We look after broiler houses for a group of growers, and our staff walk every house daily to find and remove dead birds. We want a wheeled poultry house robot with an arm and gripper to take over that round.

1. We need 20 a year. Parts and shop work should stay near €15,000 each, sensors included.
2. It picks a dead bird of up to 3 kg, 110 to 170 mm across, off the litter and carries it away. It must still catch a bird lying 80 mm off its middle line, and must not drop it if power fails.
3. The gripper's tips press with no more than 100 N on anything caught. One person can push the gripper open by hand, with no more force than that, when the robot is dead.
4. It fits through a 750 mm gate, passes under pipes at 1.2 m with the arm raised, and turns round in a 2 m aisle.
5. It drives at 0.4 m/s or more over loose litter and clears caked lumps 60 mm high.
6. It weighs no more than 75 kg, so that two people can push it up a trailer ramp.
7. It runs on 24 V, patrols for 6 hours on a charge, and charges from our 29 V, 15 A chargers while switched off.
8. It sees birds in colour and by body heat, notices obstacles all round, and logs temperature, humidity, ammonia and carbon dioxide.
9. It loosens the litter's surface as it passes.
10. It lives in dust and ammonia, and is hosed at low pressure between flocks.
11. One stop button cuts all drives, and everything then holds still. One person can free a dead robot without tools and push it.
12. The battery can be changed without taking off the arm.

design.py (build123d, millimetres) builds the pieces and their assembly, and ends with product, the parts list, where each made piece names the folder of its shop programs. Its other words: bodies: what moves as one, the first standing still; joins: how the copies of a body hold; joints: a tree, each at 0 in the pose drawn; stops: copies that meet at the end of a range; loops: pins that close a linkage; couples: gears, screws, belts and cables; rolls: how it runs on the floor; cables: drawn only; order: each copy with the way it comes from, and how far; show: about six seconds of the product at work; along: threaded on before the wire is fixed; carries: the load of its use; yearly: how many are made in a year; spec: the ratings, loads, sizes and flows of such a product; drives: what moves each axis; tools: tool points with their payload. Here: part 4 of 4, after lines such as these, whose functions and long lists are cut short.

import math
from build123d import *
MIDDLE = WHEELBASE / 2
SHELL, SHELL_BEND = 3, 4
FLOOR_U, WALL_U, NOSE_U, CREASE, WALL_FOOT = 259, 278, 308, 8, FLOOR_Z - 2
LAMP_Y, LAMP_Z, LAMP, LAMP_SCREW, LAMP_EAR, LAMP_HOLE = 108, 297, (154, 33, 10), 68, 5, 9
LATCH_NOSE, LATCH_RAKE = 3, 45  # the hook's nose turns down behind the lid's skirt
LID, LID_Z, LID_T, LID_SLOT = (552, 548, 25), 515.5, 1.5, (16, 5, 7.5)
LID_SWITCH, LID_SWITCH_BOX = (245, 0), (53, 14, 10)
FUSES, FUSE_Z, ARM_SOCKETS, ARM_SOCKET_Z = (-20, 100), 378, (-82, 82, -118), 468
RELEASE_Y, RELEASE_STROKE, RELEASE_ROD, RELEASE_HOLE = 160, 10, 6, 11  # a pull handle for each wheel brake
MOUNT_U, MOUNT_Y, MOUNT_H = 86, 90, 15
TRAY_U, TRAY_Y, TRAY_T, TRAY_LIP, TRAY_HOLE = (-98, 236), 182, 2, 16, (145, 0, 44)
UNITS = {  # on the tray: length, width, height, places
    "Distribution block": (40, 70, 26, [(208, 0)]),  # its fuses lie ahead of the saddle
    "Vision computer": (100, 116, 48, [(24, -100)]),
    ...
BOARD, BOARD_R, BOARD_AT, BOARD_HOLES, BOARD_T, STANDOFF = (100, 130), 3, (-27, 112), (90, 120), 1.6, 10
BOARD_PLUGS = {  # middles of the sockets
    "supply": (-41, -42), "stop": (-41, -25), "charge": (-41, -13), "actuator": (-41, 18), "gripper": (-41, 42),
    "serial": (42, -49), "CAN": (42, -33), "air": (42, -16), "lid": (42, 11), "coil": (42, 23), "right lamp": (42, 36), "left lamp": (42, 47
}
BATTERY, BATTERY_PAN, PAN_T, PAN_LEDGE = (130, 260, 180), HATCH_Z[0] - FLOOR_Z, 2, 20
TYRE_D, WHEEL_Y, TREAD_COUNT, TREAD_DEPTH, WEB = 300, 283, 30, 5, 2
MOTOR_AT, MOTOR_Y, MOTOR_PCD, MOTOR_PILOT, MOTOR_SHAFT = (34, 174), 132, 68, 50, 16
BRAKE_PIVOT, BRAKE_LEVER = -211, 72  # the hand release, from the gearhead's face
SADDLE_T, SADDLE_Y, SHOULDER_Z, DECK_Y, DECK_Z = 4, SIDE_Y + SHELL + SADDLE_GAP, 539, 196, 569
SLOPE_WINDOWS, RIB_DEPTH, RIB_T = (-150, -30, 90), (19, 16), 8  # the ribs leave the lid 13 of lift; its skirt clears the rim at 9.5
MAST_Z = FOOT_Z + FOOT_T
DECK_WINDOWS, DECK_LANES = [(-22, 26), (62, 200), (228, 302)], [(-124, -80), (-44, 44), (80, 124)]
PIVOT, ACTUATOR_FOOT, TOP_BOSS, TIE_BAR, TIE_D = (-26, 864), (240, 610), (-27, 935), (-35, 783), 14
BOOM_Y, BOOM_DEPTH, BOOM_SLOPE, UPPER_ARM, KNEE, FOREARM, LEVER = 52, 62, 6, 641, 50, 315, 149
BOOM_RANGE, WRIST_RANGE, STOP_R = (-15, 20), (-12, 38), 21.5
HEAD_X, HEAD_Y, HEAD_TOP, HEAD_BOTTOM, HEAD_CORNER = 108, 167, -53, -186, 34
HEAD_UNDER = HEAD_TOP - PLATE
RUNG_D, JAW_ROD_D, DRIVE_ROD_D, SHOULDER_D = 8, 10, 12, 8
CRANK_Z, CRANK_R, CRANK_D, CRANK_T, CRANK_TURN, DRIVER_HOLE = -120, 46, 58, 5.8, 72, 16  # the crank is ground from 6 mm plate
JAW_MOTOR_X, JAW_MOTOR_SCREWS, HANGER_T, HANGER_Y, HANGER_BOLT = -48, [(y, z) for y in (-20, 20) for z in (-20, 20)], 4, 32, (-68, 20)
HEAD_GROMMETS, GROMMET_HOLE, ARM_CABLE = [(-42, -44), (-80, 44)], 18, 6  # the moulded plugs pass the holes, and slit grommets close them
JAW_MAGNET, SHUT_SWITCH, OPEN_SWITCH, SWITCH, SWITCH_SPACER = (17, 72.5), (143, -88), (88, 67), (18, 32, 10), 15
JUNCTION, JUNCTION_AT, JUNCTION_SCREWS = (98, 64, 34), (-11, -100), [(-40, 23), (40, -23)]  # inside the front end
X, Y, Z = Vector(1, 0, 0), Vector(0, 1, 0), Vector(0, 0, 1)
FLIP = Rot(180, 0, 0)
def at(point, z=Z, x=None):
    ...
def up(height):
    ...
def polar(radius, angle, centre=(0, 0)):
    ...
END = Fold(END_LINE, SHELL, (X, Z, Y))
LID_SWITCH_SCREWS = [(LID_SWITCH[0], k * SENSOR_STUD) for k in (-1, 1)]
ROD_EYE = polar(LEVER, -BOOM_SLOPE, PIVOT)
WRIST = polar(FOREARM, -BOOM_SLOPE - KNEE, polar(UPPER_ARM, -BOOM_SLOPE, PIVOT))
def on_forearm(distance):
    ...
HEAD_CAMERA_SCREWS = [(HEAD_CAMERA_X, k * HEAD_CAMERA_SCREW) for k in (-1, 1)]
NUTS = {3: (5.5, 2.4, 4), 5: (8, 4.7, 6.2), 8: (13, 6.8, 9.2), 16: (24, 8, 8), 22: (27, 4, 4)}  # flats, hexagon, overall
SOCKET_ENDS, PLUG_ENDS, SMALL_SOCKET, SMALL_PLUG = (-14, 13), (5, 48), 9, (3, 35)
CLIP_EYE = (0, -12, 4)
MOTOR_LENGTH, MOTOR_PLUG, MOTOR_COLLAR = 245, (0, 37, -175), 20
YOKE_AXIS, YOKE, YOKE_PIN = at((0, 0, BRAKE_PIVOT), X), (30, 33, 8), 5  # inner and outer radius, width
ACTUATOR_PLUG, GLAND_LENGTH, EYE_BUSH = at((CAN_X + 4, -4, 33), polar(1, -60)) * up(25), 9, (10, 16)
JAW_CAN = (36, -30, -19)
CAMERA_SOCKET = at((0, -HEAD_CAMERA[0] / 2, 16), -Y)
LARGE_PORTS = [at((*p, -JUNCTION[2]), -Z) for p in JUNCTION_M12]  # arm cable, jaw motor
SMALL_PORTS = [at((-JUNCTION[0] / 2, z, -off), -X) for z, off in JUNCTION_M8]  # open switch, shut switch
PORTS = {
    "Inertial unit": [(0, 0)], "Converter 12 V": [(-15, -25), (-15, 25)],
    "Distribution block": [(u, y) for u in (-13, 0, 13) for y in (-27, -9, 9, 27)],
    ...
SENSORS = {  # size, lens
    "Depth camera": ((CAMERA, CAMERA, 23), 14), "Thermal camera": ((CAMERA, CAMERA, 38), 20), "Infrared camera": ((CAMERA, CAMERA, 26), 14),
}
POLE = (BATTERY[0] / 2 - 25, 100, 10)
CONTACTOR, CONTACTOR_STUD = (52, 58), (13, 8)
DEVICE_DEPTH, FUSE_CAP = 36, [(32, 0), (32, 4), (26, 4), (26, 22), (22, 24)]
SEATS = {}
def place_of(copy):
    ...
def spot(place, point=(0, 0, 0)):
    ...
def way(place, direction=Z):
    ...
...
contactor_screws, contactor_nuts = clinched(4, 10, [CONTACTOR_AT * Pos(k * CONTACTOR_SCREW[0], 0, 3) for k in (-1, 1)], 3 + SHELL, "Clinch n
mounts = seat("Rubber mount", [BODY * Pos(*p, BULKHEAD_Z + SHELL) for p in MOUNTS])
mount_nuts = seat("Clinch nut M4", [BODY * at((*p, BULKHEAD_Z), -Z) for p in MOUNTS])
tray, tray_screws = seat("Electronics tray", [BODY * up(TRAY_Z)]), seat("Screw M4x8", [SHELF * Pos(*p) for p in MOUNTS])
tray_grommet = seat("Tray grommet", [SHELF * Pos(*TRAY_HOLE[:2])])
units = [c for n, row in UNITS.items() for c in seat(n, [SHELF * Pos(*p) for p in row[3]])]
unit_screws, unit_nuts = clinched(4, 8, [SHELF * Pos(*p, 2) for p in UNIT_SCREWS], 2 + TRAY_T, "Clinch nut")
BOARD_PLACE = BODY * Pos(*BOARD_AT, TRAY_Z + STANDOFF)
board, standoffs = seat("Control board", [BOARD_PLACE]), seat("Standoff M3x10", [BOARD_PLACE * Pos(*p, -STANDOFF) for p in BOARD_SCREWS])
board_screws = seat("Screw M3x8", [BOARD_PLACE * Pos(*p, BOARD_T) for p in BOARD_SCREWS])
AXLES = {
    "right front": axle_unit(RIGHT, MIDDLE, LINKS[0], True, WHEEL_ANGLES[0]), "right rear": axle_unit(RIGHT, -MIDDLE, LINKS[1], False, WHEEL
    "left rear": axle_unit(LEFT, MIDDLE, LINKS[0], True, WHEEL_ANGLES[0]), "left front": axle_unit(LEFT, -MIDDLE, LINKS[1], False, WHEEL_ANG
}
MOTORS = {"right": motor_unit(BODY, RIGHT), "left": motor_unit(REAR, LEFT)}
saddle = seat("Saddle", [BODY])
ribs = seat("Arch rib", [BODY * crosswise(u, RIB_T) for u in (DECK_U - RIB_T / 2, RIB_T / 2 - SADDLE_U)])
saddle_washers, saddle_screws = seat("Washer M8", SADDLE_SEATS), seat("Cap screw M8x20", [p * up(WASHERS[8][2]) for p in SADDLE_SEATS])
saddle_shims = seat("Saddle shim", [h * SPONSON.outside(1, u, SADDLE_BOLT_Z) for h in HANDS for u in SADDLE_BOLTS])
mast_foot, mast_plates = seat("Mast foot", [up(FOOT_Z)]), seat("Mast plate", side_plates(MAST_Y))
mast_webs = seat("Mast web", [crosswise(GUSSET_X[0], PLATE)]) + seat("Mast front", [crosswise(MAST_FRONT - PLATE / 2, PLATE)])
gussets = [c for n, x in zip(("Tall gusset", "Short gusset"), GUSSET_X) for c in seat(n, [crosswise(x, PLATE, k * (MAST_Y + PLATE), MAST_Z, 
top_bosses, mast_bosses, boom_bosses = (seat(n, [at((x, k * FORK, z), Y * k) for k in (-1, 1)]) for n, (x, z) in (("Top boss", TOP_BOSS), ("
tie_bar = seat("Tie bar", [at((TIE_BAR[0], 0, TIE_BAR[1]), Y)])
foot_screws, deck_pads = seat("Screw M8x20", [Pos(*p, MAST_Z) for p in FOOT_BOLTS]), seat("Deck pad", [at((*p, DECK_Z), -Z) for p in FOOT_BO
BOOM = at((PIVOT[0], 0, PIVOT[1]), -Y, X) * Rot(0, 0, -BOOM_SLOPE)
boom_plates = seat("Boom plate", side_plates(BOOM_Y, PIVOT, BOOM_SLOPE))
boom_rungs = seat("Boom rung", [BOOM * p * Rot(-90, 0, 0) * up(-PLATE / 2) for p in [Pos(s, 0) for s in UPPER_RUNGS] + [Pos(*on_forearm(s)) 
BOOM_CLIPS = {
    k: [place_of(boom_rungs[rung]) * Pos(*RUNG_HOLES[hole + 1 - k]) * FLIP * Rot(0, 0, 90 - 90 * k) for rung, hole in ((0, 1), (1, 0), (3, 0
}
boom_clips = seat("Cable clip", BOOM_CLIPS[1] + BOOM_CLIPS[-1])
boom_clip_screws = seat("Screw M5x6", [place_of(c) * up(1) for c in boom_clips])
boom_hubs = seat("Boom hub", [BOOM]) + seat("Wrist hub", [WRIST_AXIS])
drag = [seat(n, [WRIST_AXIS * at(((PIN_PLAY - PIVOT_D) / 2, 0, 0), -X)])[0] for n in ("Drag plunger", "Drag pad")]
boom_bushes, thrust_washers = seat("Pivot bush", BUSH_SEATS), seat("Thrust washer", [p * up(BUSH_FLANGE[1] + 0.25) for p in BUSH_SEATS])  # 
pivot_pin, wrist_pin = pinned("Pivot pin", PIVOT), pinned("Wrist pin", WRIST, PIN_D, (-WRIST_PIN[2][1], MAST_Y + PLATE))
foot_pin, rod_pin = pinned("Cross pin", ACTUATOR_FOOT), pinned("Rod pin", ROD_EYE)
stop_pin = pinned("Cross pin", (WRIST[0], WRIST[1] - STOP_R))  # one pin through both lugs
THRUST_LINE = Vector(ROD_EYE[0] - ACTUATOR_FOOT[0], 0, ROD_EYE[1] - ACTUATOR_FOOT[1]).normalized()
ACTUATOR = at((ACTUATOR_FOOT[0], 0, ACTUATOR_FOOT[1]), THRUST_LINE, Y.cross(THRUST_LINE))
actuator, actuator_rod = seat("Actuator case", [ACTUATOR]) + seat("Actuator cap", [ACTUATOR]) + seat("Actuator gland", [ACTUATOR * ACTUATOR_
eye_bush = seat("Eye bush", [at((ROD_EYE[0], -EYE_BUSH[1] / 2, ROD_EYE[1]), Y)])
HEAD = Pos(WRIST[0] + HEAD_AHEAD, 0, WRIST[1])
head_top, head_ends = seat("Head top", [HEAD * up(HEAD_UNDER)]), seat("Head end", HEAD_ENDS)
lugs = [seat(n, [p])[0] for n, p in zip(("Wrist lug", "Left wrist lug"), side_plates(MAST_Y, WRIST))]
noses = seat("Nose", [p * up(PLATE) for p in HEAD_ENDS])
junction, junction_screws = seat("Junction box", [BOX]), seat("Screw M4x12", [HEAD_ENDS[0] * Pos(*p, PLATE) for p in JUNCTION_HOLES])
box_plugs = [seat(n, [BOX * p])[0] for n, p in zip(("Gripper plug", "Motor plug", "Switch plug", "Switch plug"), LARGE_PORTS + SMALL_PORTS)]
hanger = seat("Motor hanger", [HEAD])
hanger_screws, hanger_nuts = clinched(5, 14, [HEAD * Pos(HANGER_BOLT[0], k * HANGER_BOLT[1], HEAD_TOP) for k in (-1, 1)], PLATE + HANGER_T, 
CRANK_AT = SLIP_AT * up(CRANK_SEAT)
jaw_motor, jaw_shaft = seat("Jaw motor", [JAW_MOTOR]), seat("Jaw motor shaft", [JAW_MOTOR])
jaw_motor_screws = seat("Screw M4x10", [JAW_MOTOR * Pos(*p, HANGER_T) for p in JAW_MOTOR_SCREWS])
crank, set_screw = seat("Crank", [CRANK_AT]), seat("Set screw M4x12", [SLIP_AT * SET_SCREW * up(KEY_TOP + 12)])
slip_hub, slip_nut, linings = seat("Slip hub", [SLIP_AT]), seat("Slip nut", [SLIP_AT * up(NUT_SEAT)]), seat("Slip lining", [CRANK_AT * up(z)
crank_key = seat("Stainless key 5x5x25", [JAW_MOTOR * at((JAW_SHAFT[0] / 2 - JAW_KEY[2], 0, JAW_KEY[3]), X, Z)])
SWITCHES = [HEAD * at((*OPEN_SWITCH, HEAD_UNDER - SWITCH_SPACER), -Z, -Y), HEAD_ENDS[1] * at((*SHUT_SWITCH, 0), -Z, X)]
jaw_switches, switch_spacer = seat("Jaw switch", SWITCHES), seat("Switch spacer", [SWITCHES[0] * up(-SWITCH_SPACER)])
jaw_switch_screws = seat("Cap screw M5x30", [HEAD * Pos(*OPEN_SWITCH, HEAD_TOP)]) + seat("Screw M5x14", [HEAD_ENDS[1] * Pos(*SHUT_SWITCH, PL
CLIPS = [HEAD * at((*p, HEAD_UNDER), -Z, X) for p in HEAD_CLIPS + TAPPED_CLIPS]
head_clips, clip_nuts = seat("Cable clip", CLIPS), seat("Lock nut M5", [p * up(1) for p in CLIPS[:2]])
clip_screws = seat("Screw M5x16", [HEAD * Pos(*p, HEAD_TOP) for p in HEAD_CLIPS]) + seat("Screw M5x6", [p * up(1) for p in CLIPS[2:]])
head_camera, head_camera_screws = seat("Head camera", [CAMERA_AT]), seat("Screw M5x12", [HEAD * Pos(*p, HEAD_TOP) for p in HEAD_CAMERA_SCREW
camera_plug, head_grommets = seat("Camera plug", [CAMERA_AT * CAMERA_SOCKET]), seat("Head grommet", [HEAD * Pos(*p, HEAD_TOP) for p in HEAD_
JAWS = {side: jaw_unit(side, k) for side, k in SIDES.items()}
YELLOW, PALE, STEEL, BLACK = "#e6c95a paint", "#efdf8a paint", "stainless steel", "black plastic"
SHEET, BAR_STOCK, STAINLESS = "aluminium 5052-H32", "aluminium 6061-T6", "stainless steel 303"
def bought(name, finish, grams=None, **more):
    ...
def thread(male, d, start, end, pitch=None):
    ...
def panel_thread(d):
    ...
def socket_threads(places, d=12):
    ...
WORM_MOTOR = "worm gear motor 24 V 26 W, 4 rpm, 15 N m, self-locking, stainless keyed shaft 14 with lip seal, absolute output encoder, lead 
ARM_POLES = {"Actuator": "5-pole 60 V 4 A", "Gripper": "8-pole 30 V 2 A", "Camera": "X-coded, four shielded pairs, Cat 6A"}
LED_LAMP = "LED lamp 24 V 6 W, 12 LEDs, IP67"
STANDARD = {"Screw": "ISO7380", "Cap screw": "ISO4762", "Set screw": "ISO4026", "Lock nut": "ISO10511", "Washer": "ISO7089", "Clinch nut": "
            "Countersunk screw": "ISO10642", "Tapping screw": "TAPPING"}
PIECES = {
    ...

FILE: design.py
    "Thrust washer": bought("shim ring DIN 988 12 x 18 x 0.5", STEEL, 0.5, material="stainless steel 304"),
    "Switch spacer": bought("spacer sleeve 5.3 x 10 x 15", "aluminium", 2, material=BAR_STOCK),
    **{f"Collar {d}": bought(f"thin clamp collar {d} x 25 x 6.5, one-piece, stainless", STEEL, 19, material="stainless steel 304") for d in (JAW_ROD_D, DRIVE_ROD_D)},  # without its screw
    "Shoulder screw": bought("shoulder screw ISO 7379 8 x 12, M6, stainless", STEEL, 12.5, material="stainless steel 304", threads=[thread(True, 6, (0, 0, 0), (0, 0, -11))]),
    "Jaw motor": bought(WORM_MOTOR, "dark grey paint", 620, threads=[thread(False, 4, (*p, 0), (*p, -8)) for p in JAW_MOTOR_SCREWS]), "Jaw motor shaft": bought(WORM_MOTOR, STEEL, 65, material=STAINLESS),
    "Jaw switch": bought("magnetic proximity switch, 20 mm range with its magnet, 5 to 24 V, IP67", BLACK, 15, threads=[thread(False, 5, (0, 0, 0), (0, 0, 10))]),
    "Jaw magnet": bought("switch magnet 10 x 5, sealed in ABS", BLACK, 2, material="ABS"),
    "Head camera": bought("colour and depth camera with inertial sensor and lamp, 87 x 58 deg, gigabit Ethernet with PoE, 4 W, X-coded M12 socket, IP67", "black anodised aluminium", 125,
                          threads=[thread(False, 5, (0, y, 0), (0, y, 8)) for _, y in HEAD_CAMERA_SCREWS] + socket_threads([CAMERA_SOCKET])),
    "Junction box": bought("die-cast junction box 98 x 64 x 34, wired, with an 8-pole and a 5-pole M12 socket and two 3-pole M8 sockets, 30 V 2 A, IP67", "black paint", 280,
                           threads=[thread(False, 4, (*p, 0), (*p, -8)) for p in JUNCTION_SCREWS] + socket_threads(LARGE_PORTS) + socket_threads(SMALL_PORTS, 8)),
    "Switch plug": bought("M8 plug, 3-pole 30 V 3 A, moulded on its cable, IP67", BLACK, 6, threads=[thread(False, 8, (0, 0, SMALL_PLUG[0]), (0, 0, SMALL_SOCKET), 1)]),
    "Release grommet": bought("grommet 6 x 11 x 3", "black rubber", 1, material="rubber EPDM"),
    "Cable clip": bought("P-clip 6 mm", BLACK, 1, material="PA6"),
    "Head grommet": bought("slit grommet 6 x 18 x 6, for cables with moulded plugs", "black rubber", 3, material="rubber EPDM"), "Lamp grommet": bought("sealing grommet 4 x 9 x 3", "black rubber", 1, material="rubber EPDM"),
    "Tray grommet": bought("grommet 39 x 44 x 2", "black rubber", 3, material="rubber EPDM"),
    "Latch": bought("over-centre toggle latch with hook, stainless", STEEL, 40, material="stainless steel 304"),
    "Lamp case": bought(LED_LAMP, "black paint", 80), "Lamp lens": bought(LED_LAMP, "#c9d4dc plastic", 20),
    "Thermal window": bought("germanium window 50 x 3, coated", "#24252b plastic", 31, material="glass"),
    "Depth camera": bought("colour and depth camera, USB 5 V 2 W", "aluminium", 65), "Thermal camera": bought("radiometric thermal camera, 50 mK, USB 5 V 1 W", "dark grey paint", 45),
    "Lidar": bought("solid-state lidar 120 x 90 deg, 5 V 1 W", BLACK, 28), "Infrared camera": bought("colour-infrared camera, USB 5 V 1 W", BLACK, 25),
    "Lid switch": bought("magnetic safety switch 24 V 1 A", BLACK, 15, threads=[thread(False, 3, (y, 0, 0), (y, 0, 7)) for _, y in LID_SWITCH_SCREWS]), "Lid magnet": bought("MAGNET 10x10", "nickel"),
    "Battery": bought("LiFePO4 battery 25.6 V 30 Ah with protection board (BMS) and thermistor, side grips and keyed touch-proof plug poles", "#27406e plastic", 7000),
    "Contactor": bought("contactor 24 V 50 A, coil 2 W", BLACK, 190), "Isolator": bought("battery isolator switch 24 V 50 A, IP66", "red plastic", 90, threads=[thread(True, 22, (0, 0, 0), (0, 0, 14), 1.5)]),
    "Stop button": bought("emergency stop button 22 mm, latching, 24 V 3 A, IP65", "red plastic", 45, threads=panel_thread(22)),
    "Charge socket": bought("charge socket 2-pole 30 V 20 A with cap and an interlock contact that the plug opens, IP67", BLACK, 25, threads=panel_thread(22)),
    "Air probe": bought("air sensor for temperature, humidity, ammonia and CO2 with filter, 5 V 0.5 W", "grey plastic", 45, threads=panel_thread(22)),
    "Antenna": bought("Wi-Fi puck antenna, IP67", BLACK, 35, threads=panel_thread(16)), "Vent": bought("membrane vent M16, IP67", BLACK, 8, threads=panel_thread(16)),
    **{n: bought(f"panel fuse holder with {amps} A 32 V fuse 10 x 38, IP67", BLACK, 35, threads=panel_thread(22)) for n, amps in (("Fuse holder", 30), ("Charge fuse holder", 20))},
    "Distribution block": bought("fused distribution block 32 V 60 A, steady and switched bus, blade fuses 15, 15, 5, 3, 3 and 3 A", "grey plastic", 90),
    "Vision computer": bought("embedded vision computer 12 V 20 W with Wi-Fi, a gigabit PoE port and heat sink", "dark grey paint", 600), "Inertial unit": bought("inertial sensor, USB 5 V 0.3 W", "red paint", 20),
    "Converter 12 V": bought("isolated DC converter 24 V to 12 V 5 A", "aluminium", 150), "Sensor hub": bought("industrial USB hub, 24 V in, 5 V 5 A out, 8 ports", "aluminium", 150),
    "Wheel driver": bought("brushless motor driver 24 V 10 A, 20 A peak, CAN, with enable input and brake output", "black paint", 280),
    "Rubber mount": bought("rubber mount 15 x 15, M4 stud and M4 hole", "black rubber", 6, threads=[thread(True, 4, (0, 0, 0), (0, 0, -8)), thread(False, 4, (0, 0, MOUNT_H), (0, 0, MOUNT_H - 7))]),
    **{f"{n} socket": bought(f"M12 panel socket, {poles}, with O-ring, IP67", "nickel", 20, threads=[thread(True, 16, (0, 0, 0), (0, 0, SOCKET_ENDS[0]), 1.5), *socket_threads([Pos()])]) for n, poles in ARM_POLES.items()},
    **{f"{n} plug": bought(f"M12 plug, {poles}, moulded on its cable, IP67", BLACK, 15, threads=[thread(False, 12, (0, 0, PLUG_ENDS[0]), (0, 0, SOCKET_ENDS[1]), 1)])
       for n, poles in {**ARM_POLES, "Motor": ARM_POLES["Actuator"]}.items()},
    "Thin nut M16": bought("ISO4035 M16x1.5", STEEL),
    "Panel nut M22": bought("panel nut M22 x 1.5", "nickel", 8, threads=[thread(False, 22, (0, 0, 0), (0, 0, NUTS[22][1]), 1.5)]),
    **{n: bought(f"{STANDARD[kind]} {size}", STEEL) for n in SEATS for kind, _, size in [n.rpartition(" ")] if kind in STANDARD},
}

# ---------------------------------------------------------------- bodies and joints


def pick(unit, *keys):
    return [copy for k in keys for copy in unit[k]]


def hinge(name, on, moves, point, axis, **more):
    return {"name": name, "type": "hinge", "on": on, "moves": moves, "at": list(point), "axis": list(axis), **more}


def mid_plane(point):
    return [point[0], 0, point[1]]


BODIES = {
    "frame": tub,
    **{f"{n} wheel": pick(a, "axle", "inner rings", "keys", "hub", "cap", "spacer", "sprocket", "washers", "end screws", "wheel", "wheel washers", "wheel screws") for n, a in AXLES.items()},
    **{f"{n} motor": pick(m, "shaft", "key", "pinion", "washer", "end screw") for n, m in MOTORS.items()},
    **{f"{n} brake {part}": m[part] for n, m in MOTORS.items() for part in ("handle", "lever")},
    "boom": boom_plates + boom_rungs + boom_hubs + drag + boom_bosses + boom_bushes + boom_clips + boom_clip_screws + sum(rod_pin, []),
    "actuator": actuator, "actuator rod": actuator_rod + eye_bush,
    "head": head_top + head_ends + lugs + noses + junction + junction_screws + box_plugs + hanger + hanger_screws + hanger_nuts + jaw_motor + jaw_motor_screws + jaw_switches + switch_spacer
    + jaw_switch_screws + head_clips + clip_screws + clip_nuts + head_grommets + head_camera + head_camera_screws + camera_plug + thrust_washers[2:] + sum(wrist_pin + stop_pin, [])
    + [c for j in JAWS.values() for c in pick(j, "pivot rod", "collars", "pivot washer", "pivot screw")],
    "crank": jaw_shaft + crank_key + slip_hub + linings + slip_nut + crank + set_screw + [c for j in JAWS.values() for c in j["crank pin"]],  # one body below the slipping torque
    **{f"{n} jaw": pick(j, "frames", "fingers", "bar", "rungs", "drive rod", "screws", "bushes", "link collars", "magnet") for n, j in JAWS.items()},
    **{f"{n} link": pick(j, "link", "link bushes") for n, j in JAWS.items()},
}
RELEASE_RATIO = round(math.degrees(1 / BRAKE_LEVER), 1)  # degrees of the lever to a millimetre of the handle

JOINTS = [
    *(hinge(f"{n} motor", "frame", f"{n} motor", spot(m["place"]), Y) for n, m in MOTORS.items()),
    *(hinge(f"{n} wheel", "frame", f"{n} wheel", spot(a["place"], (0, 0, WHEEL_Y)), Y) for n, a in AXLES.items()),
    *({"name": f"{n} brake release", "type": "slide", "on": "frame", "moves": f"{n} brake handle", "at": list(spot(m["release"])), "axis": list(way(m["release"])),
       "range": [0, RELEASE_STROKE], "holds_by": m["guide"] + m["handle"]} for n, m in MOTORS.items()),  # without the quarter turn that locks it
    *(hinge(f"{n} brake lever", "frame", f"{n} brake lever", spot(m["place"] * YOKE_AXIS), -way(m["place"], X), range=[0, RELEASE_STROKE * RELEASE_RATIO]) for n, m in MOTORS.items()),
    hinge("boom", "frame", "boom", mid_plane(PIVOT), -Y, range=list(BOOM_RANGE)),
    hinge("actuator tilt", "frame", "actuator", mid_plane(ACTUATOR_FOOT), Y),
    {"name": "actuator stroke", "type": "slide", "on": "actuator", "moves": "actuator rod", "at": mid_plane(ROD_EYE), "axis": list(THRUST_LINE)},
    hinge("wrist", "boom", "head", mid_plane(WRIST), -Y, range=list(WRIST_RANGE), holds_by="load"),  # its weight levels the head, the drag plunger stills it, and the head camera reads its tilt
    hinge("jaw crank", "head", "crank", spot(CRANK_AT), X, range=[0, CRANK_TURN]),
    *(hinge(f"{n} jaw", "head", f"{n} jaw", spot(j["place"]), way(j["place"])) for n, j in JAWS.items()),
    *(hinge(f"{n} link", "crank", f"{n} link", j["eyes"][0], X) for n, j in JAWS.items()),
]


def joined(how, firsts, seconds):
    """Shares the first copies out evenly among the second ones."""
    return [[a, seconds[k * len(seconds) // len(firsts)], how] for k, a in enumerate(firsts)]


def each_with(how, firsts, seconds):
    return [[a, b, how] for a in firsts for b in seconds]


CORNER_SIDES, CORNER_ENDS = [sponsons[k] for k in (0, 1, 1, 0)], front_wall + rear_wall
JOINS = [
    # TIG welds. The wrist hub's beads leave out the 100 degrees beside the stop pin's slots
    *each_with("weld", CORNER_ENDS + sponsons + bulkheads + guards + battery_tray + sills, tub), *each_with("weld", sills, bulkheads), *each_with("weld", hatch_sill, rear_wall + tub), *each_with("weld", CORNER_ENDS + sponsons, rim),
    *joined("weld", guard_caps, guards), *joined("weld", saddle_bosses, sponsons), *each_with("weld", face_spacer + service_frame, front_wall), *joined("weld", face_frame, face_spacer),
    *(j for plates in (cheeks, corner_plates) for others in (CORNER_SIDES, CORNER_ENDS) for j in joined("weld", plates, others)), *joined("weld", cheeks, corner_plates),
    *each_with("weld", sponsons, CORNER_ENDS),
    *each_with("weld", ribs + deck_pads, saddle), *each_with("weld", mast_plates + mast_webs + gussets, mast_foot), *each_with("weld", mast_webs + tie_bar, mast_plates),
    *(j for pair in (gussets[:2], gussets[2:], top_bosses, mast_bosses) for j in joined("weld", pair, mast_plates)),
    *each_with("weld", boom_rungs + boom_hubs, boom_plates), *joined("weld", boom_bosses, boom_plates), *each_with("weld", head_ends + lugs, head_top),
    *(w for j in JAWS.values() for w in each_with("weld", j["fingers"], j["bar"])),
    # Pressed in. Nuts, studs and standoffs are clinched
    *joined("press", face_nuts, face_frame), *joined("press", service_nuts, service_frame), *joined("press", lamp_nuts, front_wall), *joined("press", wall_nuts, rear_wall), *joined("press", sill_nuts, hatch_sill),
    *joined("press", rake_nuts, hatch), *joined("press", hatch_limiters, hatch_gasket), *(p for j in JAWS.values() for p in joined("press", j["link bushes"], j["link"])),
    *joined("press", latch_nuts, sponsons), *joined("press", side_studs, sponsons), *joined("press", lidar_studs, corner_plates), *joined("press", camera_studs, face_panel),
    *joined("press", contactor_nuts, bulkheads[:1]), *joined("press", clamp_nuts, bulkheads[1:]), *joined("press", mount_nuts, bulkheads[::-1]), *joined("press", unit_nuts + standoffs, tray),
    *joined("press", hanger_nuts, hanger), *joined("press", boom_bushes, boom_hubs), *joined("press", eye_bush, actuator_rod),
    *joined("press", face_limiters, face_gasket), *joined("press", service_limiters, service_gasket), *joined("clamp", edge_guard, bulkheads[:1]),
    *(p for a in AXLES.values() for p in joined("press", a["inner rings"], a["axle"]) + joined("press", a["seal"], a["housing"]) + joined("snap", a["circlip"], a["housing"])),
    *(p for a in AXLES.values() for p in joined("press", a["cap"], a["hub"]) + joined("press", a["nuts"], a["nut plate"])),
    *(p for j in JAWS.values() for p in joined("press", j["bushes"], j["frames"]) + joined("clamp", j["link collars"], j["drive rod"]) + joined("clamp", j["collars"], j["pivot rod"])),
    # Bonded: windows and foam with acrylic tape, magnets with epoxy; the bond has no thickness
    *joined("glue", eye_rings + eye_lenses, face_panel), *joined("glue", corner_windows, corner_plates), *joined("glue", side_windows, sponsons),
    *joined("glue", lid_gasket + lid_magnet, lid), *joined("glue", battery_pad, battery_clamp), *joined("glue", lamp_lenses, lamps), *joined("glue", hatch_gasket, hatch),
    *(p for j in JAWS.values() for p in joined("glue", j["magnet"], j["frames"][1:])),
    *joined("snap", lamp_grommets, front_wall), *joined("snap", tray_grommet, tray), *joined("snap", head_grommets, head_top), *joined("snap", noses, head_ends),
    *(p for m in MOTORS.values() for p in joined("snap", m["grommet"], bulkheads[1:])),
]

# ---------------------------------------------------------------- order of assembly


def put(names, direction=None, travel=0):
    return [{"put": list(names), **({"from": [round(v, 5) for v in direction], "travel": travel} if travel else {})}]


def fit(names, travel):
    """Each copy comes in along its own axis: from above its head, or from behind if travel is negative."""
    ways = {}
    for copy in names:
        ways.setdefault(tuple(round(v, 5) + 0 for v in way(place_of(copy)) * math.copysign(1, travel)), []).append(copy)
    return [step for direction, alike in ways.items() for step in put(alike, direction, abs(travel))]


def along_path(name, *moves):
    return [{"put": [name], "path": [[round(v, 4) for v in move] for move in moves]}]


def under_rim(copy, travel):
    """The way down through the open top, across under the rim, and then along the copy's own axis."""
    first = way(place_of(copy)) * travel
    off = spot(place_of(copy)) + first
    return first, Vector(MIDDLE + 0.7 * (off.X - MIDDLE), 0.7 * off.Y, off.Z) - off, Z * (LID_Z + 80 - off.Z)


def reach_in(names, travel):
    return [step for copy in names for step in along_path(copy, *under_rim(copy, travel))]


def one_by_one(names, direction, travel):
    return [step for copy in names for step in put([copy], direction, travel)]


def group(name, steps, direction=None, travel=0):
    return [{"group": name, "steps": steps}] + put([f"@{name}"], direction, travel)


def pin_steps(parts):
    return put(parts[0], -Y, 180) + fit(parts[1], 25) + fit(parts[2], 25)


def camera_steps(name, cameras, screws, wedges):
    """Each camera is screwed to its wedge on the bench, and the two go onto their studs together."""
    steps = []
    for k, wedge in enumerate(wedges):
        steps += [{"group": f"{name} {k + 1}", "steps": put([wedge]) + fit([cameras[k]], 15) + fit(screws[2 * k:2 * k + 2], 15)}]
        steps += along_path(f"@{name} {k + 1}", *under_rim(wedge, 20)[:1 if name == "eye" else 3])
    return steps


def face_steps():
    """The panel goes on from below, so that the tilted cameras pass under the frame."""
    bench = put(face_panel) + fit(camera_studs, -15) + camera_steps("eye", cameras, camera_screws, eye_wedges) + fit(camera_nuts, 12) + fit(eye_rings, 10) + fit(eye_lenses, 10)
    return [{"group": "face", "steps": bench}] + along_path("@face", END.outs[4] * 6, (END.outs[4] - END.ways[4]) * 55) + fit(face_screws, 20)


def lid_steps():
    """The lid slides in from behind, under the saddle. The latches are drawn shut, so they follow it here."""
    steps = [{"group": "lid", "steps": put(lid) + put(lid_gasket + lid_magnet, -Z, 40)}] + along_path("@lid", Z * 11, X * -2 * NOSE_U)
    reach, rise = polar(LATCH_NOSE + 0.5, LATCH_RAKE)
    for copy in latches:
        out = Y * math.copysign(1, spot(place_of(copy)).Y)
        steps += along_path(copy, out * reach + Z * rise, out * (5 - reach), out * 28 - Z * (42 + rise), out * 40)
    return steps + fit(latch_screws, 15)


def axle_steps(n, a):
    out = way(a["place"])
    spindle = put(a["axle"]) + [s for k in (0, 1) for s in put([a["inner rings"][k], a["outer rings"][k]], out * (2 * k - 1), 70)]
    bench = (put(a["housing"]) + group(f"{n} spindle", spindle, out, 120) + put(a["circlip"], out, 60) + put(a["seal"], out, 60) + put(a["O-ring"], -out, 60) + fit(a["keys"][1:], 15))
    return (group(f"{n} axle unit", bench, out, 90) + group(f"{n} nut plate", put(a["nut plate"]) + fit(a["nuts"], 10), -out, 50)
            + fit(a["screw seals"], 15) + fit(a["housing screws"], 25) + put(a["spacer"], -out, 45) + fit(a["keys"][:1], 15) + put(a["sprocket"], -out, 35)
            + fit(a["washers"][:1], 20) + fit(a["end screws"][:1], 30))


def wheel_steps(n, a):
    """A wheel goes on and comes off with its hub, by the end screw; the four screws that hold the split rim are undone only with the air let out."""
    out = way(a["place"])
    bench = put(a["wheel"][:2]) + fit(a["wheel"][2:], 70) + put(a["hub"], -out, 70) + fit(a["wheel washers"], 20) + fit(a["wheel screws"], 30)
    return group(f"{n} wheel", bench, out, 90) + fit(a["washers"][1:], 20) + fit(a["end screws"][1:], 30) + fit(a["cap"], 20)


def motor_steps(n, m):
    out = way(m["place"])
    bench = (put(m["bracket"]) + put(m["case"] + m["shaft"] + m["lever"], -out, 80) + fit(m["screws"], 25) + fit(m["key"], 15)
             + put(m["pinion"], out, 40) + fit(m["washer"], 15) + fit(m["end screw"], 20))
    return group(f"{n} drive", bench, Z, 450) + fit(m["foot washers"], 20) + fit(m["bolts"], 25)


def jaw_steps(n, j):
    along, outward = way(j["place"]), way(j["place"], X)
    collars = j["link collars"][::1 if along.X > 0 else -1]
    bench = (put(j["bar"]) + put(j["fingers"], -way(place_of(j["bar"][0])), 20) + put(j["frames"][:1], -along, 20) + put(j["rungs"] + j["drive rod"], along, 200)
             + put(collars[:1], along, 200) + group(f"{n} link", put(j["link"]) + fit(j["link bushes"], 15), along, 200) + put(collars[1:], along, 200) + put(j["frames"][1:], along, 20) + fit(j["screws"], 25) + fit(j["bushes"], 15)
             + fit(j["magnet"], 15))
    return (group(f"{n} jaw", bench, outward, 300) + put(j["collars"], outward, 60) + put(j["pivot rod"], along, 240)
            + fit(j["pivot washer"], 15) + fit(j["pivot screw"], 25) + fit(j["crank pin"], 170))


def body_steps():
    steps = put(tub) + put(battery_tray + sills, Z, 260)
    for k, nuts in enumerate((contactor_nuts + mount_nuts[2:], clamp_nuts + mount_nuts[:2])):
        steps += group(f"bulkhead {k + 1}", put([bulkheads[k]]) + fit(nuts, 10), Z, 260)
    steps += group("front", put(front_wall) + one_by_one(face_spacer + face_frame, -END.outs[4], 20) + put(service_frame, -X, 20) + fit(face_nuts + service_nuts + lamp_nuts, 10), X, 80)
    steps += group("rear", put(rear_wall) + fit(wall_nuts, 10) + group("sill", put(hatch_sill) + fit(sill_nuts, 10), END.outs[0], 30), -X, 80)
    for k, side in enumerate((Y, -Y)):
        steps += group(f"guard {k + 1}", put([guards[k]]) + put([guard_caps[k]], Z, 20), side, 30)
        steps += group(f"sponson {k + 1}", put([sponsons[k]]) + fit(latch_nuts[4 * k:4 * k + 4], 10) + fit(side_studs[2 * k:2 * k + 2], -15) + put(saddle_bosses[3 * k:3 * k + 3], -side, 120), side, 120)
    for k, (cheek, plate) in enumerate(zip(cheeks, corner_plates)):
        steps += put([cheek], way(place_of(cheek)) * (-1) ** k, 30)
        steps += group(f"corner {k + 1}", put([plate]) + fit(lidar_studs[2 * k:2 * k + 2], -15), way(place_of(plate)) * (-1) ** k, 30)
    return steps + put(rim, Z, 30)


def mast_steps():
    steps = put(mast_foot)
    for k, side in enumerate((-Y, Y)):
        steps += group(f"mast side {k + 1}", put([mast_plates[k]]) + put([top_bosses[k], mast_bosses[k]], -side, 20), Z, 30)
    return steps + put(mast_webs, Z, 400) + put(tie_bar, -X, 60) + put(gussets, Z, 200)


def boom_steps():
    steps = put(boom_plates[:1]) + put(boom_bosses[:1], Y, 20) + put(boom_hubs, Y, 20) + put(boom_rungs, Y, 20)
    return steps + group("left boom side", put(boom_plates[1:]) + put(boom_bosses[1:], -Y, 20), Y, 70) + fit(boom_bushes, 25) + fit(boom_clips, 20) + fit(boom_clip_screws, 20)


def head_steps():
    limiter = put(slip_hub) + one_by_one(linings[:1] + crank + linings[1:] + slip_nut, X, 30)  # set on the bench with a torque wrench
    drive = put(hanger) + fit(hanger_nuts, 10) + put(jaw_motor + jaw_shaft, -X, 50) + fit(jaw_motor_screws, 20) + fit(crank_key, 15) + group("limiter", limiter, X, 40) + fit(set_screw, 20)
    steps = put(head_top) + put(head_ends, -Z, 30) + put(lugs, Z, 30) + fit(head_grommets, 20) + fit(switch_spacer, 20) + fit(jaw_switches + head_clips, 20)
    steps += fit(jaw_switch_screws + clip_screws, 35) + fit(clip_nuts, 20) + group("jaw drive", drive, -Z, 150) + fit(hanger_screws, 20)
    steps += [s for n, j in JAWS.items() for s in jaw_steps(n, j)]
    through_cage = Z * (HEAD_BOTTOM - HEAD_UNDER - 8), X * 2 * HEAD_X
    steps += along_path(junction[0], *through_cage) + fit(junction_screws, 20)
    steps += [s for plug in box_plugs for s in along_path(plug, way(place_of(plug)) * 10, *through_cage)]
    return steps + along_path(head_camera[0], *through_cage) + fit(head_camera_screws, 20) + fit(camera_plug, 15) + fit(noses, 30)


def battery_steps():
    """The battery goes in last, over the hatch's sill and down into its pan, and comes out the same way."""
    cover = put(hatch) + fit(rake_nuts, 10) + group("hatch seal", put(hatch_gasket) + fit(hatch_limiters, 10), X, 20)
    cover += put(rake, way(place_of(rake_screws[0])), 20) + fit(rake_washers, 15) + fit(rake_screws, 20)
    return (along_path(battery[0], Z * BATTERY_PAN, X * -250) + [{"group": "hold-down", "steps": put(battery_clamp) + put(battery_pad, -Z, 15)}] + along_path("@hold-down", Z * 3, X * -250)
            + fit(clamp_screws, 250) + group("hatch", cover, -X, 60) + fit(hatch_bolts, 20))


ORDER = [
    *body_steps(),
    *(s for n, a in AXLES.items() for s in axle_steps(n, a)), *(s for n, m in MOTORS.items() for s in motor_steps(n, m)),
    *({"put": a["chain"], "in_place": "opened"} for a in AXLES.values()),
    *(s for n, a in AXLES.items() for s in wheel_steps(n, a)),
    {"put": edge_guard, "path": [[0, 0, -20], [60, 0, 0], [0, 0, 350]]}, *fit(contactor, 40), *fit(contactor_screws, 20), *fit(lamp_grommets, 20),
    *(s for pair in zip(lamps, lamp_lenses) for s in put(pair, way(place_of(pair[0])), 30)), *fit(lamp_screws, 20),
    *reach_in(lidars + lid_switch, 20), *fit(switch_screws, 20), *camera_steps("side camera", side_cameras, side_screws, side_wedges), *reach_in(lidar_nuts + side_nuts, 42),
    *fit(mounts, 20), *(s for m in MOTORS.values() for s in fit(m["grommet"], 20) + fit(m["guide"] + m["handle"], 50) + reach_in(m["guide nut"], 45)),
    *reach_in(isolator, -50), *fit(devices + arm_sockets, 50), *fit(device_nuts[:1], 45), *reach_in(device_nuts[1:] + socket_nuts, 45),
    *group("electronics", put(tray) + fit(unit_nuts, 10) + fit(standoffs, -15) + fit(tray_grommet, 15) + fit(units, 20) + fit(unit_screws, 60) + fit(board, 20) + fit(board_screws, 15), Z, 220), *fit(tray_screws, 60),
    *group("service seal", put(service_gasket) + fit(service_limiters, 10), X, 20), *put(service_panel, X, 20), *fit(service_screws, 20),
    *group("face seal", put(face_gasket) + fit(face_limiters, 10), END.outs[4], 20), *face_steps(),
    *(s for k, copy in enumerate(corner_windows) for s in put([copy], way(place_of(copy)) * (-1) ** k, 15)), *fit(side_windows, 15),
    *group("saddle", put(saddle) + put(ribs[:1], X, 100) + put(ribs[1:], -X, 20) + fit(deck_pads, 20), Z, 220), *put(saddle_shims, -Z, 50), *fit(saddle_washers, 15), *fit(saddle_screws, 30),
    *lid_steps(), *group("mast", mast_steps(), Z, 30), *fit(foot_screws, 30), *fit(arm_plugs, 60),  # these three plugs and the latches free the lid
    *put(actuator + actuator_rod + eye_bush, THRUST_LINE, 100), *pin_steps(foot_pin),
    {"group": "boom", "steps": boom_steps()}, {"put": ["@boom"], "path": [[30, 0, 20], [25, 0, 0], [0, 0, 160]]}, *put(thrust_washers[:2], -X, 60), *pin_steps(pivot_pin), *pin_steps(rod_pin),
    *group("gripper", head_steps(), -Z, 90), *put(thrust_washers[2:], X, 60), *pin_steps(wrist_pin), *pin_steps(stop_pin), *fit(drag, 30),
    *battery_steps(),
]

# ---------------------------------------------------------------- cables


def run(d, *corners, on="frame", bend=6):
    """Straight lengths joined by round bends of so many diameters' radius, fast on one body."""
    points = [Vector(c) for c in corners]
    legs = [q - p for p, q in zip(points, points[1:])]
    wants = [0, *(bend * d * math.tan(math.radians(a.get_angle(b) / 2)) for a, b in zip(legs, legs[1:])), 0]
    shares = [min(1, (leg.length - 1) / (a + b or 1)) for leg, a, b in zip(legs, wants, wants[1:])]
    stations = [(points[0], legs[0])]
    for k, (a, b) in enumerate(zip(legs, legs[1:]), 1):
        cut, a, b = wants[k] * min(shares[k - 1:k + 1]), a.normalized(), b.normalized()
        bulge = cut * math.tan(math.radians(a.get_angle(b) / 4))
        stations += [(points[k] - a * cut, a), (points[k] + (b - a).normalized() * bulge, a + b), (points[k] + b * cut, b)]
    return [[on, [round(v, 2) for v in p], [round(v, 4) for v in heading.normalized()]] for p, heading in stations + [(points[-1], legs[-1])]]


def cable(d, *runs, finish="black rubber"):
    return {"d": d, "finish": finish, "through": sum(runs, [])}


def wire(d, start, end, height, *via, finish="black rubber"):
    """From plug to plug inside the body; from an upright plug it rises to the height, from any other it first leaves straight."""
    def lead(plug, z):
        return [spot(plug), Vector(spot(plug).X, spot(plug).Y, z) if way(plug).Z > 0.99 else spot(plug, (0, 0, 5 * d + 5))]

    return cable(d, run(d, *lead(start, height), *(spot(BODY, p) for p in via), *lead(end, via[-1][2] if via else height)[::-1]), finish=finish)


def port(piece, k, number=1):
    return place_of(f"{piece}-{number}") * Pos(*PORTS[piece][k], UNITS[piece][2])


def board_plug(name):
    return BOARD_PLACE * Pos(*BOARD_PLUGS[name], BOARD_T + 7)


def back_of(copy):
    return place_of(copy) * up(SENSORS[copy.rpartition("-")[0]][0][2])


def behind(device, offset=0):
    return REAR_SEATS[device] * Pos(offset, 0, -DEVICE_DEPTH - SHELL * (device == "Isolator")) * FLIP


def through_tray(u, y, top, bottom):
    return [(TRAY_HOLE[0] + u, TRAY_HOLE[1] + y, z) for z in (top, bottom)]


def on_boom(s, below, y=35):
    return spot(BOOM, (s, -below, -y))


def on_fore(distance, below, y=35):
    return spot(BOOM, (*polar(below, -KNEE - 90, on_forearm(distance)), -y))


def in_head(d, *corners):
    """Corners that are plain numbers count from the head's origin."""
    return run(d, *(c if isinstance(c, Vector) else spot(HEAD, c) for c in corners), on="head")


def out_of(outlet, y):
    """From the plug up round the lid's rear edge, forward under the arch rib, and up through the deck."""
    end, turn = (spot(outlet, (0, 0, PLUG_ENDS[1] + h)) for h in (0, 32))
    window, low = sum(DECK_WINDOWS[0]) / 2, DECK_Z - RIB_DEPTH[0] - 10
    return [end, turn, (turn.X, turn.Y, low), (window, y, low), (window, y, MAST_Z + 37)]


def through_clip(place, reach=15):
    """A point behind the clip's eye and one ahead of it."""
    return sorted((spot(place * Pos(*CLIP_EYE), (k * reach, 0, 0)) for k in (-1, 1)), key=lambda p: p.X)


def into(plug, lead):
    """Straight into the tail of a moulded plug."""
    tail = (SMALL_PLUG if plug.startswith("Switch") else PLUG_ENDS)[1]
    return [spot(place_of(plug), (0, 0, tail + h)) for h in (lead, 0)]


def release_cable(n, m):
    """From the handle down beside the battery, through the bulkhead, and round to the brake's lever."""
    rod, hole = m["release"] * up(-DEVICE_DEPTH), spot(place_of(m["grommet"][0]))
    corner, stop, lever = (spot(m["place"], (0, BRAKE_LEVER, z)) for z in (-MOTOR_Y - RELEASE_Y, 5 - MOTOR_LENGTH, BRAKE_PIVOT - YOKE[2] / 2))
    stations = run(5, spot(rod), spot(rod, (0, 0, -35)), hole - X * 45, corner, stop, bend=9)
    return cable(5, [[f"{n} brake handle", *stations[0][1:]], *stations[1:], [f"{n} brake lever", list(lever), stations[-1][2]]])


RED, BLOCK, DRIVER = "red rubber", "Distribution block", "Wheel driver"
POLES = [place_of(battery[0]) * Pos(-POLE[0], k * POLE[1], BATTERY[2] + POLE[2]) for k in (-1, 1)]
CONTACTS = [CONTACTOR_AT * Pos(k * CONTACTOR_STUD[0], 0, CONTACTOR[1] + CONTACTOR_STUD[1]) for k in (-1, 1)]
COIL = CONTACTOR_AT * at((0, 0, CONTACTOR[1] - 4), way(CONTACTOR_AT.inverse())) * up(CONTACTOR[0] / 2)
MOTOR_PLUGS = [m["place"] * at(MOTOR_PLUG, Y) for m in MOTORS.values()]
LAMP_PLUGS = [p * up(2.5) * FLIP for p in LAMPS]
INLETS = [p * up(SOCKET_ENDS[0]) * FLIP for p in OUTLETS]
ACTUATOR_TAIL = [spot(ACTUATOR * ACTUATOR_PLUG, (0, 0, GLAND_LENGTH + h)) for h in (32, 0)]
SWITCH_LEADS = [[spot(p, (k * (SWITCH[0] / 2 + h), 18.5, SWITCH[2] / 2)) for h in (0, 14)] for p, k in zip(SWITCHES, (1, -1))]

# Rails
#   Battery 25.6 V with plug poles, 30 A fuse, isolator, distribution block, in 6 mm2. Main and charge fuse are changed from outside.
#   The charge socket (rated 20 A, carries 15 A at 29 V, fused at 20) joins the battery's side of the isolator: it charges with the robot switched off, and can't feed it past the isolator.
#   24 V steady, each fused at 3 A in the block: control board 0.7 A (lamps 0.5, coil 0.1), 12 V converter 1 A, sensor hub 0.5 A.
#   24 V drives, through the 50 A contactor and back to the block: wheel drivers 2 x 8 A (15 A peak, fused at 15), board's bridges 3.2 and 1.36 A (fused at 5).
#   A lead with plus and minus, or with more cores, is one cable. No two plugs on the board are alike, except those of the two lamps.
#   12 V 5 A from the converter: vision computer, which feeds the head camera by PoE. 5 V 5 A from the hub: four lidars, four cameras. 5 V 0.5 A on the board: logic, pot, encoder, switches, air probe.
# Drives and inputs
#   Wheel motors with their brakes and encoders: one wheel driver each, by a 9 mm hybrid cable; the drivers hang on the board's CAN bus.
#   Actuator and its potentiometer: bridge U3, by the 5-core cable. Jaw motor, its encoder and both jaw switches: bridge U4 and two analogue inputs, by the 8-core cable and the junction box.
#   Head camera: the vision computer's Ethernet port, by a shielded Cat 6A cable of its own with X-coded plugs, past the junction box.
#   Each brake is lifted without power by its T-handle in the rear wall; its contact then locks that wheel driver out, by the hybrid cable.
#   Stop button, lid switch, the charge socket's interlock and the board's switches Q3 and Q1 lie in series with the contactor's coil; without it the drives are dead and the brakes fall in.
#   The wheel drivers' enable is taken behind Q3, so the chain or the controller removes it even if the contactor has welded.
#   The precharge through R14 has its own switch Q5, which drops out by itself after 1.6 s at most, and R27 drains the bus. The board reads the bus, closes the
#   contactor only once it is charged, and locks out if it stays live after a stop.
#   Lamps: output Q2. Air probe: the board's I2C. Inertial unit, hub, board and antenna: vision computer. There is no fan.
CABLES = [
    wire(5, POLES[0], behind("Fuse holder", 5), 335, finish=RED),
    wire(5, behind("Fuse holder", -5), behind("Isolator", 12), 0, finish=RED),
    wire(5, behind("Isolator", -12), port(BLOCK, 3), 420, finish=RED),
    wire(5, POLES[1], port(BLOCK, 2), 380),
    wire(4, behind("Charge socket", 6), behind("Charge fuse holder", 5), 0, finish=RED), wire(4, behind("Charge fuse holder", -5), behind("Isolator", 18), 0, finish=RED),
    wire(4, behind("Charge socket", -6), port(BLOCK, 1), 408), wire(3, behind("Charge socket"), board_plug("charge"), 400),
    *(wire(5, port(BLOCK, n), stud, 375, *through_tray(0, 15 * k, 375, 260), (200, 13 * k, 200), finish=RED) for n, k, stud in zip((9, 10), (-1, 1), CONTACTS)),
    wire(7, port(BLOCK, 8), port(DRIVER, 0, 1), 402), wire(7, port(BLOCK, 11), port(DRIVER, 0, 2), 402),
    wire(6, port(BLOCK, 7), board_plug("supply"), 388),
    wire(4, port(BLOCK, 5), port("Converter 12 V", 0), 394), wire(4, port(BLOCK, 4), port("Sensor hub", 2), 434),
    wire(4, port("Converter 12 V", 1), port("Vision computer", 5), 420),
    *(wire(9, port(DRIVER, 1, n), plug, z, *through_tray(5 * k, -5 * k, z, 245)) for n, plug, k, z in zip((1, 2), MOTOR_PLUGS, (-1, 1), (420, 402))),
    wire(4, board_plug("coil"), COIL, 444),
    wire(4, board_plug("CAN"), port(DRIVER, 2, 2), 386), wire(4, port(DRIVER, 3, 2), port(DRIVER, 3, 1), 440),
    wire(4, board_plug("serial"), port("Vision computer", 2), 410), wire(3, port("Inertial unit", 0), port("Vision computer", 1), 384),
    wire(4, port("Sensor hub", 7), port("Vision computer", 4), 426), wire(3, behind("Antenna"), port("Vision computer", 0), 430),
    wire(4, behind("Stop button"), board_plug("stop"), 378), wire(4, behind("Air probe"), board_plug("air"), 444), wire(3, place_of(lid_switch[0]) * up(LID_SWITCH_BOX[2]), board_plug("lid"), 452),
    *(wire(4, plug, board_plug(f"{side} lamp"), z, (262, y, z)) for plug, side, y, z in zip(LAMP_PLUGS, ("right", "left"), (-LAMP_Y + 24, LAMP_Y), (410, 378))),

    *(wire(4, back_of(copy), port("Sensor hub", n), z) for copy, n, z in zip(lidars + side_cameras + cameras, (9, 5, 0, 4, 1, 3, 6, 8), (375, 375, 436, 448, 460, 470, 394, 394))),
    wire(5, board_plug("actuator"), INLETS[0], 440), wire(5, board_plug("gripper"), INLETS[1], 452), wire(ARM_CABLE, port("Vision computer", 3), INLETS[2], 482, (-150, -ARM_SOCKETS[2], 482)),
    cable(5, run(5, *out_of(OUTLETS[0], -18), (26, -18, 705), (52, -14, 774), (44, 28, 782), (8, 26, 700), (14, 8, 666), (62, -14, 666), (135, -36, 640), (200, -46, 655)),
          run(5, (250, -58, 682), *ACTUATOR_TAIL, on="actuator")),
    # Camera cable and gripper cable are bowed sideways at pivot and wrist, for slack
    cable(ARM_CABLE, run(ARM_CABLE, *out_of(OUTLETS[2], 18), (-25, 45, 690), (-18, 22, 750)),
          run(ARM_CABLE, on_boom(28, 56, 0), on_boom(44, 30, 8), *through_clip(BOOM_CLIPS[1][0], 24), on_boom(LEVER - 12, 19), on_boom(LEVER + 20, 19), *through_clip(BOOM_CLIPS[1][1]), on_boom(405, 28),
              *through_clip(BOOM_CLIPS[1][2]), on_boom(UPPER_ARM - 8, 14), *through_clip(BOOM_CLIPS[1][3], 26), on_fore(118, 30, -28), on_fore(80, 42, -28), on="boom"),
          in_head(ARM_CABLE, (-70, 10, 6), (*HEAD_GROMMETS[1], -14), (*HEAD_GROMMETS[1], -92), (-58, 66, -92), *through_clip(CLIPS[3], 24), *into(camera_plug[0], 24))),
    cable(ARM_CABLE, run(ARM_CABLE, *out_of(OUTLETS[1], -34), (16, -52, 690), (4, -50, 745)),
          run(ARM_CABLE, on_boom(26, 58, -44), on_boom(38, 22, -40), *through_clip(BOOM_CLIPS[-1][0], 24), on_boom(LEVER - 12, 19, -35), on_boom(LEVER + 20, 19, -35), *through_clip(BOOM_CLIPS[-1][1]), on_boom(405, 16, -35),
              *through_clip(BOOM_CLIPS[-1][2]), on_boom(UPPER_ARM - 8, 14, -35), *through_clip(BOOM_CLIPS[-1][3], 22), on_fore(112, 12, 28), on_fore(70, 18, 28), on="boom"),
          in_head(ARM_CABLE, (-46, -20, 0), (*HEAD_GROMMETS[0], -22), (*HEAD_GROMMETS[0], -82), (-15, -54, -82), *into(box_plugs[0], 14))),
    cable(4, in_head(4, *((JAW_MOTOR_X + JAW_CAN[2], -68, z) for z in (CRANK_Z + JAW_CAN[1] + JAW_CAN[0] / 2, -63)), (0, -68, -63), (0, -66, -98), *into(box_plugs[1], 20))),
    cable(3, in_head(3, *SWITCH_LEADS[0], (69.5, 10, -64), (69.5, -58, -64), (88, -80, -64), (88, -114, -64), *into(box_plugs[2], 19))),
    cable(3, in_head(3, *SWITCH_LEADS[1], (-103, -120, -63), *through_clip(CLIPS[0]), through_clip(CLIPS[1])[0], (98, -129, -63), *into(box_plugs[3], 34))),
    *(release_cable(n, m) for n, m in MOTORS.items()),
]

product = {
    "name": "Poultry house robot with boom and cage gripper",
    "yearly": 20,
    "pieces": PIECES,
    "bodies": BODIES,
    "joins": JOINS,
    "joints": JOINTS,
    "stops": [{"joint": "wrist", "at": end, "between": [stop_pin[0][0], boom_plates[0]]} for end in WRIST_RANGE],
    "loops": [{"between": ["actuator rod", "boom"], "at": mid_plane(ROD_EYE), "axis": list(Y)}, *({"between": [f"{n} link", f"{n} jaw"], "at": list(j["eyes"][1]), "axis": list(X)} for n, j in JAWS.items())],
    "couples": [{"follows": f"{n} wheel", "drive": f"{n.split()[0]} motor", "between": [a["sprocket"][0], MOTORS[n.split()[0]]["pinion"][0]], "belt": a["chain"][0]} for n, a in AXLES.items()]
    + [{"follows": f"{n} brake lever", "drive": f"{n} brake release", "ratio": RELEASE_RATIO, "cable": True} for n, m in MOTORS.items()],
    "rolls": {"along": list(X), "wheels": [[f"{n} wheel", a["wheel"][0]] for n, a in AXLES.items()], "driven_by": "right front wheel"},
    "drives": [
        # 0.48 N m x 50 x 0.8 at the gearhead; the chains double it and halve the speed, to 0.47 m/s
        *({"joint": f"{n} motor", "by": m["case"] + m["shaft"], "rated": 19, "peak": 38, "speed": 360, "brake": True} for n, m in MOTORS.items()),
        # 2000 N on the shortest lever, 89 mm; 12 mm/s on the longest, 147 mm. The brake of boom and jaws is a self-locking screw
        {"joint": "boom", "by": [actuator[0], actuator_rod[0]], "rated": 175, "peak": 185, "speed": 4.5, "brake": True},
        # Wedging 3 kg up takes 15 N m at the jaws, 12 at the crank; the hub slips at 13, under the motor's 15
        {"joint": "jaw crank", "by": jaw_motor + jaw_shaft, "rated": 13, "peak": 13, "speed": 24, "brake": True},
    ],
    "tools": [{"on": JAWS["right"]["bar"][0], "at": list(spot(HEAD, (0, 0, -290))), "payload_kg": 3}],
    "carries": [{"on": [j["fingers"][1] for j in JAWS.values()], "newtons": 30}],
    "cables": CABLES,
    "order": ORDER,
    "show": [
        {"move": {"right motor": 200, "left motor": 200, "jaw crank": CRANK_TURN}, "seconds": 1.8},
        {"move": {"boom": -6, "wrist": 6}, "seconds": 1},
        {"move": {"jaw crank": 22, "boom": -7, "wrist": 7}, "seconds": 1.1, "steady": True},
        {"move": {"jaw crank": 0, "boom": -9.5, "wrist": 9.5}, "seconds": 0.5, "steady": True},
        {"move": {"boom": -WRIST_RANGE[0], "wrist": WRIST_RANGE[0], "right motor": -90, "left motor": -90}, "seconds": 2.4, "steady": True},
        {"move": {"boom": BOOM_RANGE[1], "right motor": -200, "left motor": -200}, "seconds": 0.9, "steady": True},  # the head rests on its stop for carrying
    ],
    "spec": {
        "grams": 58000, "size": [1090, 670, 970], "volts": 24, "watts": 420, "run_hours": 6,
        "work": [{"drive": "jaw crank", "by": "motor", "out": "right jaw", "travel": 53, "newtons": 7500, "rated": 13000}],
    },
}
